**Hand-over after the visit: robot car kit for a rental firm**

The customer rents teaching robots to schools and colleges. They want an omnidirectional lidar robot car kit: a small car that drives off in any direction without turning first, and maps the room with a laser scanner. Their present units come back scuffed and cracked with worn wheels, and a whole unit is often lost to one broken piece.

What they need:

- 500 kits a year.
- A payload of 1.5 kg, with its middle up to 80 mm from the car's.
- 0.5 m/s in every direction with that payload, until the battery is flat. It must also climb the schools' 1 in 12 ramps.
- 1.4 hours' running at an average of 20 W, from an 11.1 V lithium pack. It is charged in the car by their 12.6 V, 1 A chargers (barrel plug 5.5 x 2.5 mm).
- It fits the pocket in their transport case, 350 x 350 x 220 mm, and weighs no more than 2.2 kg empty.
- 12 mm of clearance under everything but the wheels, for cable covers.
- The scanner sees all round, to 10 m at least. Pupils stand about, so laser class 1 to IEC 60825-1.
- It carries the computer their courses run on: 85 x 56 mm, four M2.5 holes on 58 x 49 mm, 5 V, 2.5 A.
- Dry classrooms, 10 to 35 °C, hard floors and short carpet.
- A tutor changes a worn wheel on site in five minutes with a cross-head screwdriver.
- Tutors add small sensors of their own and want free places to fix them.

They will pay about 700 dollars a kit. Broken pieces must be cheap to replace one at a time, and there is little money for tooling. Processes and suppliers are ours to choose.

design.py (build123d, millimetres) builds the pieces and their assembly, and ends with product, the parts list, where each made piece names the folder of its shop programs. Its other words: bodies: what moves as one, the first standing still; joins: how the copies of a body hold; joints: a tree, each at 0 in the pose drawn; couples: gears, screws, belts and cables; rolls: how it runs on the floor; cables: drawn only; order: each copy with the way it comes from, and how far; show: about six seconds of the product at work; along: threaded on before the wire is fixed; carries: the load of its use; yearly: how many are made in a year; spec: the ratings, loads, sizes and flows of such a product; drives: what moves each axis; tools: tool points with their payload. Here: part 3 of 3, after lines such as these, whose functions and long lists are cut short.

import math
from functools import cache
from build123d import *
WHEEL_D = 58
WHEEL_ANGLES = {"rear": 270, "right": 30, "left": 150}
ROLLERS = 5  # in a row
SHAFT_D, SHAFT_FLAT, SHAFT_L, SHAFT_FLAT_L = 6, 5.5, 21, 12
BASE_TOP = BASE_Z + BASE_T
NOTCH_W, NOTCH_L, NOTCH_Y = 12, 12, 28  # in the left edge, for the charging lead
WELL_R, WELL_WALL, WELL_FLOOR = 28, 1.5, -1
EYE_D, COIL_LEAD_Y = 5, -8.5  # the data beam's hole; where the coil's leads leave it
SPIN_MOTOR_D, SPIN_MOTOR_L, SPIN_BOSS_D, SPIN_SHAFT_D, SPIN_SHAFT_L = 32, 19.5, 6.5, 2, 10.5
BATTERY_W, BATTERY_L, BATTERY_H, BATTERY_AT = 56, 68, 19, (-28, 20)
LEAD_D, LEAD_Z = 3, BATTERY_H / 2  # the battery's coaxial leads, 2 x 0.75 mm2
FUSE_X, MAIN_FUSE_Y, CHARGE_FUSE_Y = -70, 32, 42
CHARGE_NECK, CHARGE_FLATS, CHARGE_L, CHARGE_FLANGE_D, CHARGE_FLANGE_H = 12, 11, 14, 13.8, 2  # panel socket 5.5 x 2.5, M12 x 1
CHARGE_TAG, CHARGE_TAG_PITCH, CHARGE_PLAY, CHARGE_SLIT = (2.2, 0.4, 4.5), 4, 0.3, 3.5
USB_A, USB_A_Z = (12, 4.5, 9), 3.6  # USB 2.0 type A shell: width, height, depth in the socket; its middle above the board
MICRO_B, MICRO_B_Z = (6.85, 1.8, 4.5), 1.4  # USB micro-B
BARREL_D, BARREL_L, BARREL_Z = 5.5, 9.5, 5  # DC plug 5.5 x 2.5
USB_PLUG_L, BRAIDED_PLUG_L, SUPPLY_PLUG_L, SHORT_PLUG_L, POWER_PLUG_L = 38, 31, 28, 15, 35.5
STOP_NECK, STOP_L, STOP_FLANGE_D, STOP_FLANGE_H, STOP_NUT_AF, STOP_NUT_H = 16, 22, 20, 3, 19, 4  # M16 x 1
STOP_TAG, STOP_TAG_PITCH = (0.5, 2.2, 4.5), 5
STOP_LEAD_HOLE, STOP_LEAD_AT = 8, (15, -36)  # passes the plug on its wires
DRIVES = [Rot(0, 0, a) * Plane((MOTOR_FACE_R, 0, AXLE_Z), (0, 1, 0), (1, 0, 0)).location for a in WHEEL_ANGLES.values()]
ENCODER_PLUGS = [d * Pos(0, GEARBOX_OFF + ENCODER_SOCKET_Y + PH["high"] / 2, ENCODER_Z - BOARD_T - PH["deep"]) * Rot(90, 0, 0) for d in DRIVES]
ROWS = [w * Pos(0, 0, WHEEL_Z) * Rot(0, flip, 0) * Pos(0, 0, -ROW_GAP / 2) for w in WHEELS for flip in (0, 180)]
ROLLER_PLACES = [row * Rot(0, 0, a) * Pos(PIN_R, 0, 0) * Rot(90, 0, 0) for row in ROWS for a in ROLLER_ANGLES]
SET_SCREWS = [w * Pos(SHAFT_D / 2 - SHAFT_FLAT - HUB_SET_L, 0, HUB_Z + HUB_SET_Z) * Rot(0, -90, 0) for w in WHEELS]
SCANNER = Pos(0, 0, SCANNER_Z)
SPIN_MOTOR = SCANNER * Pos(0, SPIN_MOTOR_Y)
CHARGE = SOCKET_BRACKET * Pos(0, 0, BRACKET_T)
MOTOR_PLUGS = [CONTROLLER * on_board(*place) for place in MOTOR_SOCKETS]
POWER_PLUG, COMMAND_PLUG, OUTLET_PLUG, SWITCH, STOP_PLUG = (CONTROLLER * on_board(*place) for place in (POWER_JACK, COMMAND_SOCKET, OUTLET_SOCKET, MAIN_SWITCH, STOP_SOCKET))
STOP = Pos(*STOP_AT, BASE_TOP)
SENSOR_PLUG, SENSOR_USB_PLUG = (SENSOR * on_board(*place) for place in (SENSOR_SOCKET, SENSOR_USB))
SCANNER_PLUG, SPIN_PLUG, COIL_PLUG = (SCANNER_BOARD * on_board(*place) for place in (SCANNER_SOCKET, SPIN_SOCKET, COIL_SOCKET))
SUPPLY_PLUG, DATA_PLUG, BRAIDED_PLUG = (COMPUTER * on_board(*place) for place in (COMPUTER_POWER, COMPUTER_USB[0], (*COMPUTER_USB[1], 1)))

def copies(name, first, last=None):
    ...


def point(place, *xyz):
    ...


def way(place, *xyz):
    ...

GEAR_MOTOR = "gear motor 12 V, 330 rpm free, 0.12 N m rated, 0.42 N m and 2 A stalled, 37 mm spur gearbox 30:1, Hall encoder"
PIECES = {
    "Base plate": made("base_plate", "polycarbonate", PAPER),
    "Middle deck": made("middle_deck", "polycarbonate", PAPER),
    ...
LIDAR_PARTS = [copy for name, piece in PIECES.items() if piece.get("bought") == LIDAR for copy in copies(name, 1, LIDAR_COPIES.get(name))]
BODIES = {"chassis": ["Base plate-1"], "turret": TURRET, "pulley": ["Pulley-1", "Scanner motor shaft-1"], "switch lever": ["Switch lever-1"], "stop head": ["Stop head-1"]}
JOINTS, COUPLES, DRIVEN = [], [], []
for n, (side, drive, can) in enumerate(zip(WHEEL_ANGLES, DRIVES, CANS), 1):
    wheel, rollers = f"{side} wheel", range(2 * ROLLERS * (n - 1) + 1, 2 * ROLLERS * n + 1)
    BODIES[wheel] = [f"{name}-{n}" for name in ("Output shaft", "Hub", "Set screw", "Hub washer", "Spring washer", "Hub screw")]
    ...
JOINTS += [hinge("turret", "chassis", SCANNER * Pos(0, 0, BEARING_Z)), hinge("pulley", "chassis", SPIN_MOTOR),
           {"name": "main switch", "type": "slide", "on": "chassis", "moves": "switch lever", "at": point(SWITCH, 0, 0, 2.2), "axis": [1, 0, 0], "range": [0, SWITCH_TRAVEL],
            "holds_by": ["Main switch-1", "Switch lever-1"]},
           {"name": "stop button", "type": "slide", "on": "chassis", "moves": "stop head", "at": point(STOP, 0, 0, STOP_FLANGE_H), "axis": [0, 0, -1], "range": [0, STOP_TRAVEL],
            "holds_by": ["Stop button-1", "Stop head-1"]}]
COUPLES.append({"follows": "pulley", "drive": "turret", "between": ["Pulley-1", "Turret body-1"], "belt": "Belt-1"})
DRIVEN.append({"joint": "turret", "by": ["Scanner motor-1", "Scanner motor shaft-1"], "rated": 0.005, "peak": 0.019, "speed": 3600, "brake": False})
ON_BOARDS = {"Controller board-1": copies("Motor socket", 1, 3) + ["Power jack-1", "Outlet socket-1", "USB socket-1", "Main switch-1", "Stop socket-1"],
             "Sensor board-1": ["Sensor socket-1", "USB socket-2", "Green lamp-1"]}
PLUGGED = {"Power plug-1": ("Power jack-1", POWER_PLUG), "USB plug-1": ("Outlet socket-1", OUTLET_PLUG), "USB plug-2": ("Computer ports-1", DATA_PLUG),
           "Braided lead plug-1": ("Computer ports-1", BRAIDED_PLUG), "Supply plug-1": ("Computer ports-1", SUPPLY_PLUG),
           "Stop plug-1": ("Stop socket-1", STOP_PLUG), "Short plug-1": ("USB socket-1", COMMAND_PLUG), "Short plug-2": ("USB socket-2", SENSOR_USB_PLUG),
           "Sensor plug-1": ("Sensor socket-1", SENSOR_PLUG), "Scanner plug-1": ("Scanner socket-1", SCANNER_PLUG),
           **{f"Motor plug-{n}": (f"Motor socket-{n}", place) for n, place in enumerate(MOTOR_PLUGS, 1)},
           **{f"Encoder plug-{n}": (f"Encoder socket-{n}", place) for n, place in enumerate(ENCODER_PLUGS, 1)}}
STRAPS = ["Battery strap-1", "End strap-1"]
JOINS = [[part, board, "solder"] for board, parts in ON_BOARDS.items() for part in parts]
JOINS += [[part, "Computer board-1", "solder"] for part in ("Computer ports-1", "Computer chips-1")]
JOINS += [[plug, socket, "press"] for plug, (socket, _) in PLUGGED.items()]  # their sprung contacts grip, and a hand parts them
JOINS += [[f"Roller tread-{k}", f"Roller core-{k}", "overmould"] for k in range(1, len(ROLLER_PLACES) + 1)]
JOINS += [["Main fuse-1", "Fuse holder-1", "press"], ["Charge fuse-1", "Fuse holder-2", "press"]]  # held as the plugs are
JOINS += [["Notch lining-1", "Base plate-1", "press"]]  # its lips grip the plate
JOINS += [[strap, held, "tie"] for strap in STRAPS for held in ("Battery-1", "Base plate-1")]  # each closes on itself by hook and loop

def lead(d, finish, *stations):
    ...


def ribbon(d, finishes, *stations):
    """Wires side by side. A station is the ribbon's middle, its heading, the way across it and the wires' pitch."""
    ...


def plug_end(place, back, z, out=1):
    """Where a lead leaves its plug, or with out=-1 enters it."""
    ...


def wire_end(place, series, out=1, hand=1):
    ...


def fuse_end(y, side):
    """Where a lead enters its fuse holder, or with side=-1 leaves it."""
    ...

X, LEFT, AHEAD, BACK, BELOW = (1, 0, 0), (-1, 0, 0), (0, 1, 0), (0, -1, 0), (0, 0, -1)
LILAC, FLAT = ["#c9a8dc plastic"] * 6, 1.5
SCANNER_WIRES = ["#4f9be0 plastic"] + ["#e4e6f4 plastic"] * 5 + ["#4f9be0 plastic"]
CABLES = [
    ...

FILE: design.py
    *ribbon(1.4, LILAC, wire_end(MOTOR_PLUGS[1], "XH"), ((-40, -73, 95), (0, -1, -0.15), X, FLAT), ((-40, -94, 80), BELOW, X, FLAT), ((-39, -81, 67.5), AHEAD, X, FLAT),
            ((-31, -54, 67.5), AHEAD, X, FLAT), ((-31, -40, 68), AHEAD, X, FLAT), ((-31, -32.5, 60.5), BELOW, X, FLAT), ((-16, -36, 47), X, AHEAD, FLAT),
            wire_end(ENCODER_PLUGS[0], "PH", -1)),
    *ribbon(1.4, LILAC, wire_end(MOTOR_PLUGS[2], "XH"), ((-20, -72, 94), (0, -1, -0.2), (1, 0, 0.6), FLAT), ((-18, -88, 90), (0, -1, -0.2), (0.3, 0, 1), FLAT),
            ((-27, -99, 86), (-1, 0, -0.2), (0, -0.3, 1), FLAT), ((-34, -87, 80.5), (0, 1, -0.3), (-0.3, 0, 1), FLAT), ((-32, -72, 76), (0, 1, -0.3), (-1, 0, 0.5), FLAT),
            ((-31, -54, 72.5), AHEAD, (-1, 0, 0), FLAT), ((-31, -37, 71.5), AHEAD, (-1, 0, 0), FLAT), ((-31, -27, 62), BELOW, (-1, 0, 0), FLAT),
            ((-28, -15, 53), (0.4, 1, 0), (-1, 0, 0), FLAT), ((5, 7, 51), (1, 0.4, -0.1), AHEAD, FLAT), wire_end(ENCODER_PLUGS[1], "PH", -1)),
    *ribbon(1, SCANNER_WIRES, wire_end(SCANNER_PLUG, "PH"), ((42, 3, 153), X, AHEAD, 1), ((61, -1, 148), (1, -0.5, -0.5), (0.5, 1, 0), 1),
            ((70, -15, 137), (0, -1, -0.8), X, 1), ((64, -26, 126), (-1, -0.4, -0.6), (0.4, -1, 0), 1.4), wire_end(SENSOR_PLUG, "XH", -1, -1)),
    *ribbon(1, ["red plastic", "black plastic"], (point(SPIN_MOTOR, 0, -SPIN_MOTOR_D / 2 - 1, 2.5 - SPIN_MOTOR_L), BACK, X, 2), wire_end(SPIN_PLUG, "PH", -1, -1)),
    *ribbon(0.6, ["red plastic", "black plastic"], (point(SCANNER, 0, COIL_LEAD_Y, WELL_FLOOR), BELOW, X, 1), (point(SCANNER, 0, -12, -5.5), BACK, X, 1),
            (point(SCANNER, 0, -23, -5), BACK, X, 2), (point(SCANNER, 0, -26, -7.8), BELOW, X, 2), wire_end(COIL_PLUG, "PH", -1)),
    *ribbon(1, ["red plastic", "black plastic"], wire_end(STOP_PLUG, "PH"), ((18.5, -36, 87), BELOW, AHEAD, 1.5), ((*STOP_LEAD_AT, 64), BELOW, AHEAD, 1.5),
            ((30, -32, 55), (1, 0.5, 0), AHEAD, 1.5), ((80, -4, 43), (1, 0.5, 0), AHEAD, 1.5),
            (point(STOP, -STOP_TAG[0] / 2, 0, -STOP_L - STOP_TAG[2] / 2), X, AHEAD, STOP_TAG_PITCH)),
    # The battery's lead and the two thin USB leads bend at their plugs to less than two diameters' radius; none of them moves in use.
    *[lead(LEAD_D, "black rubber", ((BATTERY_AT[0] - BATTERY_W / 2, y, BASE_TOP + LEAD_Z), LEFT), fuse_end(y, 1)) for y in (MAIN_FUSE_Y, CHARGE_FUSE_Y)],
    lead(LEAD_D, "black rubber", fuse_end(MAIN_FUSE_Y, -1), ((-88, 36, 78), (-1, 1, 0.6)), ((-95, 42.5, 87), (-0.8, 0.2, 1)), ((-103, 37, 95), (-0.7, -1, 0.3)),
         ((-109, 23, 96), (-0.35, -1, 0)), ((-116, -10, 98), (-0.15, -1, 0)), ((-119, -29, 98), BACK), plug_end(POWER_PLUG, POWER_PLUG_L, BARREL_Z, -1)),
    lead(LEAD_D, "black rubber", fuse_end(CHARGE_FUSE_Y, -1), ((-99, 49.5, 77), (-1, 0.1, 0)), ((-119, NOTCH_Y, 64), (0, -0.6, -1)),
         ((-98, 10, 49), (1, -1, -0.2)), (point(CHARGE, 0, 0, -CHARGE_L - CHARGE_TAG[2]), BACK)),
    lead(3.4, "black rubber", plug_end(OUTLET_PLUG, USB_PLUG_L, USB_A_Z), ((74, -11, 99), (1, 0, 0)), ((91, -17, 100), (1, -0.8, 0)), ((104, -30, 99), (1, -1, -0.4)),
         ((112.5, -38, 88), (0, -0.3, -1)), plug_end(SUPPLY_PLUG, SUPPLY_PLUG_L, MICRO_B_Z, -1)),
    lead(3.5, "#3a2f33 fabric", plug_end(BRAIDED_PLUG, BRAIDED_PLUG_L, USB_A_Z), ((18, 80, 90), (-1, 0, 0)), ((6, 66, 91), BACK), ((-14, 38, 94), (-1, -0.5, 0)),
         ((-58, 21, 93), (-1, -0.4, 0)), ((-89, 0, 78), (-1, -0.3, 0)), ((-103, -11, 85), (0, -0.6, 0.8)), plug_end(COMMAND_PLUG, SHORT_PLUG_L, MICRO_B_Z, -1)),
    lead(4, "black rubber", plug_end(DATA_PLUG, USB_PLUG_L, USB_A_Z), ((40, 88, 82), (-1, 0.7, 0)), ((21, 93.5, 84), (-1, 0, 0.1)), ((-5, 84, 96), (-0.8, -0.7, 0.7)),
         ((-18, 60, 116), (-0.3, -1, 0.5)), ((-30, 36, 126), (-1, -0.5, 0.1)), ((-50, 28, 124), (-1, -0.9, 0)), ((-59, 3, 122), BACK), ((-50, -21, 122), (1, -1, 0)),
         plug_end(SENSOR_USB_PLUG, SHORT_PLUG_L, MICRO_B_Z, -1)),
]


# ---- Order of assembly
def put(names, heading=(0, 0, 1), travel=40):
    return {"put": [names] if isinstance(names, str) else names, "from": list(heading), "travel": travel}


def plug_in(name, travel=25):
    return put(name, way(PLUGGED[name][1], 0, -1, 0), travel)


def board_group(name, board):
    parts = [[part, "Switch lever-1"] if part == "Main switch-1" else [part] for part in ON_BOARDS[board]]
    return {"group": name, "steps": [{"put": [board]}, *[put(part, travel=20) for part in parts]]}


ORDER = [{"put": ["Base plate-1"]}, put("Notch lining-1", LEFT, 20), put(["Stop button-1", "Stop head-1"]), put("Stop nut-1", BELOW),
         put(copies("Lower post", 1, 4) + copies("Board post", 1, 4) + copies("Spacer", 1, 4)),
         put(copies("Post screw", 1, 8) + copies("Spacer screw", 1, 4), BELOW),
         put(["Battery-1"] + copies("Fuse holder", 1, 2), travel=50), *[{"put": [strap], "in_place": "threaded"} for strap in STRAPS],
         {"group": "charge socket", "steps": [{"put": ["Socket bracket-1"]}, put(["Charge socket-1", "Charge contacts-1"], BACK), put("Charge nut-1", AHEAD)]},
         put("@charge socket", BELOW), put(copies("Motor bracket", 1, 3), BELOW),
         put(copies("Bracket screw", 1, 16), BELOW, 60), put(copies("Bracket nut", 1, 16), travel=15), put(["Main fuse-1", "Charge fuse-1"], travel=15)]
for n, drive in enumerate(DRIVES, 1):
    out = way(drive, 0, 0, 1)
    ORDER += [{"put": [f"{name}-{n}" for name, piece in PIECES.items() if piece.get("bought") == GEAR_MOTOR], "path": [way(drive, 0, 0, -SHAFT_L - 4), [0, 0, -60]]},
              put(copies("Motor screw", 6 * n - 5, 6 * n), out, 60), put(f"Hub-{n}", out, 60), put(f"Set screw-{n}", way(SET_SCREWS[n - 1], 0, 0, 1), 25)]
    for r in (2 * n - 1, 2 * n):
        rollers, inward = range(ROLLERS * (r - 1) + 1, ROLLERS * r + 1), way(ROWS[r - 1], 0, 0, 1)
        ORDER += [{"group": f"roller {k}", "steps": [{"put": [f"Roller core-{k}"]}, put(f"Roller tread-{k}", way(ROLLER_PLACES[k - 1], 0, 0, 1), 30),
                                                     put(f"Roller pin-{k}", way(ROLLER_PLACES[k - 1], 0, 0, 1), 30)]} for k in rollers]
        ORDER += [{"group": f"row {r}", "steps": [{"put": [f"Outer carrier-{r}"]}, *[put(f"@roller {k}", inward, 20) for k in rollers], put(f"Inner carrier-{r}", inward, 20),
                                                  put([f"Carrier screw-{k}" for k in rollers], inward, 15)]}, put(f"@row {r}", out, 70)]
    ORDER += [put(f"Hub washer-{n}", out), put(f"Spring washer-{n}", out), put(f"Hub screw-{n}", out)]
ORDER += [{"put": [f"Encoder plug-{n}"], "path": [way(place, 0, -12, 0), [0, 0, -50]]} for n, place in enumerate(ENCODER_PLUGS, 1)]
ORDER += [
    put(["Computer board-1", "Computer ports-1", "Computer chips-1"]), put(copies("Board screw", 1, 4)),
    board_group("controller", "Controller board-1"), put("@controller"), put(copies("Controller screw", 1, 4), travel=20),
    *[plug_in(name, 100) for name in copies("Motor plug", 1, 3) + ["Power plug-1", "Stop plug-1", "Short plug-1", "Supply plug-1", "USB plug-1", "USB plug-2", "Braided lead plug-1"]],
    board_group("sensor board", "Sensor board-1"),
    {"group": "middle deck", "steps": [{"put": ["Middle deck-1"]}, put(copies("Upper post", 1, 4) + copies("Spacer", 5, 8)), put(copies("Post screw", 9, 12) + copies("Spacer screw", 5, 8), BELOW, 20),
                                       put("@sensor board"), put(copies("Board screw", 5, 8)), plug_in("Short plug-2", 80)]},
    put("@middle deck"), put(copies("Deck screw", 1, 4)),
    {"group": "scanner", "steps": [{"put": LIDAR_PARTS}, plug_in("Scanner plug-1"), put(copies("Scanner post", 1, 4), BELOW, 30), put(copies("Scanner screw", 1, 4))]},
    {"group": "top deck", "steps": [{"put": ["Top deck-1"]}, put("@scanner"), put(copies("Deck washer", 1, 4), BELOW, 15), put(copies("Spacer screw", 9, 12), BELOW, 20)]},
    put("@top deck"), put(copies("Post screw", 13, 16), travel=60), plug_in("Sensor plug-1", 80),
]

SIDESTEP = 240


def drive_to(x, scan, seconds):
    """Sideways, the rear wheel rolls the whole way; the front ones turn back at half its speed, and their rollers take up the rest."""
    turns = {f"{side} wheel": round(math.degrees(x * math.sin(math.radians(a)) / (WHEEL_D / 2)), 1) for side, a in WHEEL_ANGLES.items()}
    return {"move": {"roll": x, **turns, "turret": scan}, "seconds": seconds, "steady": True}


product = {
    "name": "Omnidirectional lidar robot car kit",
    "yearly": 500,
    "pieces": PIECES,
    "bodies": BODIES,
    "joins": JOINS,
    "joints": JOINTS,
    "couples": COUPLES,
    "drives": DRIVEN,
    "tools": [{"on": "Base plate-1", "at": [0, -80, BASE_TOP], "payload_kg": 1.5}],
    "carries": [{"on": ["Base plate-1"], "newtons": 15}],
    "rolls": {"along": [1, 0, 0], "wheels": [["rear wheel", *copies("Roller tread", 1, 2 * ROLLERS)]]},
    "cables": CABLES,
    "order": ORDER,
    "show": [{"light": True, "seconds": 0.3}, drive_to(0, 360, 0.7), drive_to(SIDESTEP, 1440, 2.5), drive_to(0, 2520, 2.5)],
    "spec": {"grams": 1900, "size": [315, 296, 193], "volts": 11.1, "watts": 20, "run_hours": 1.4},
}
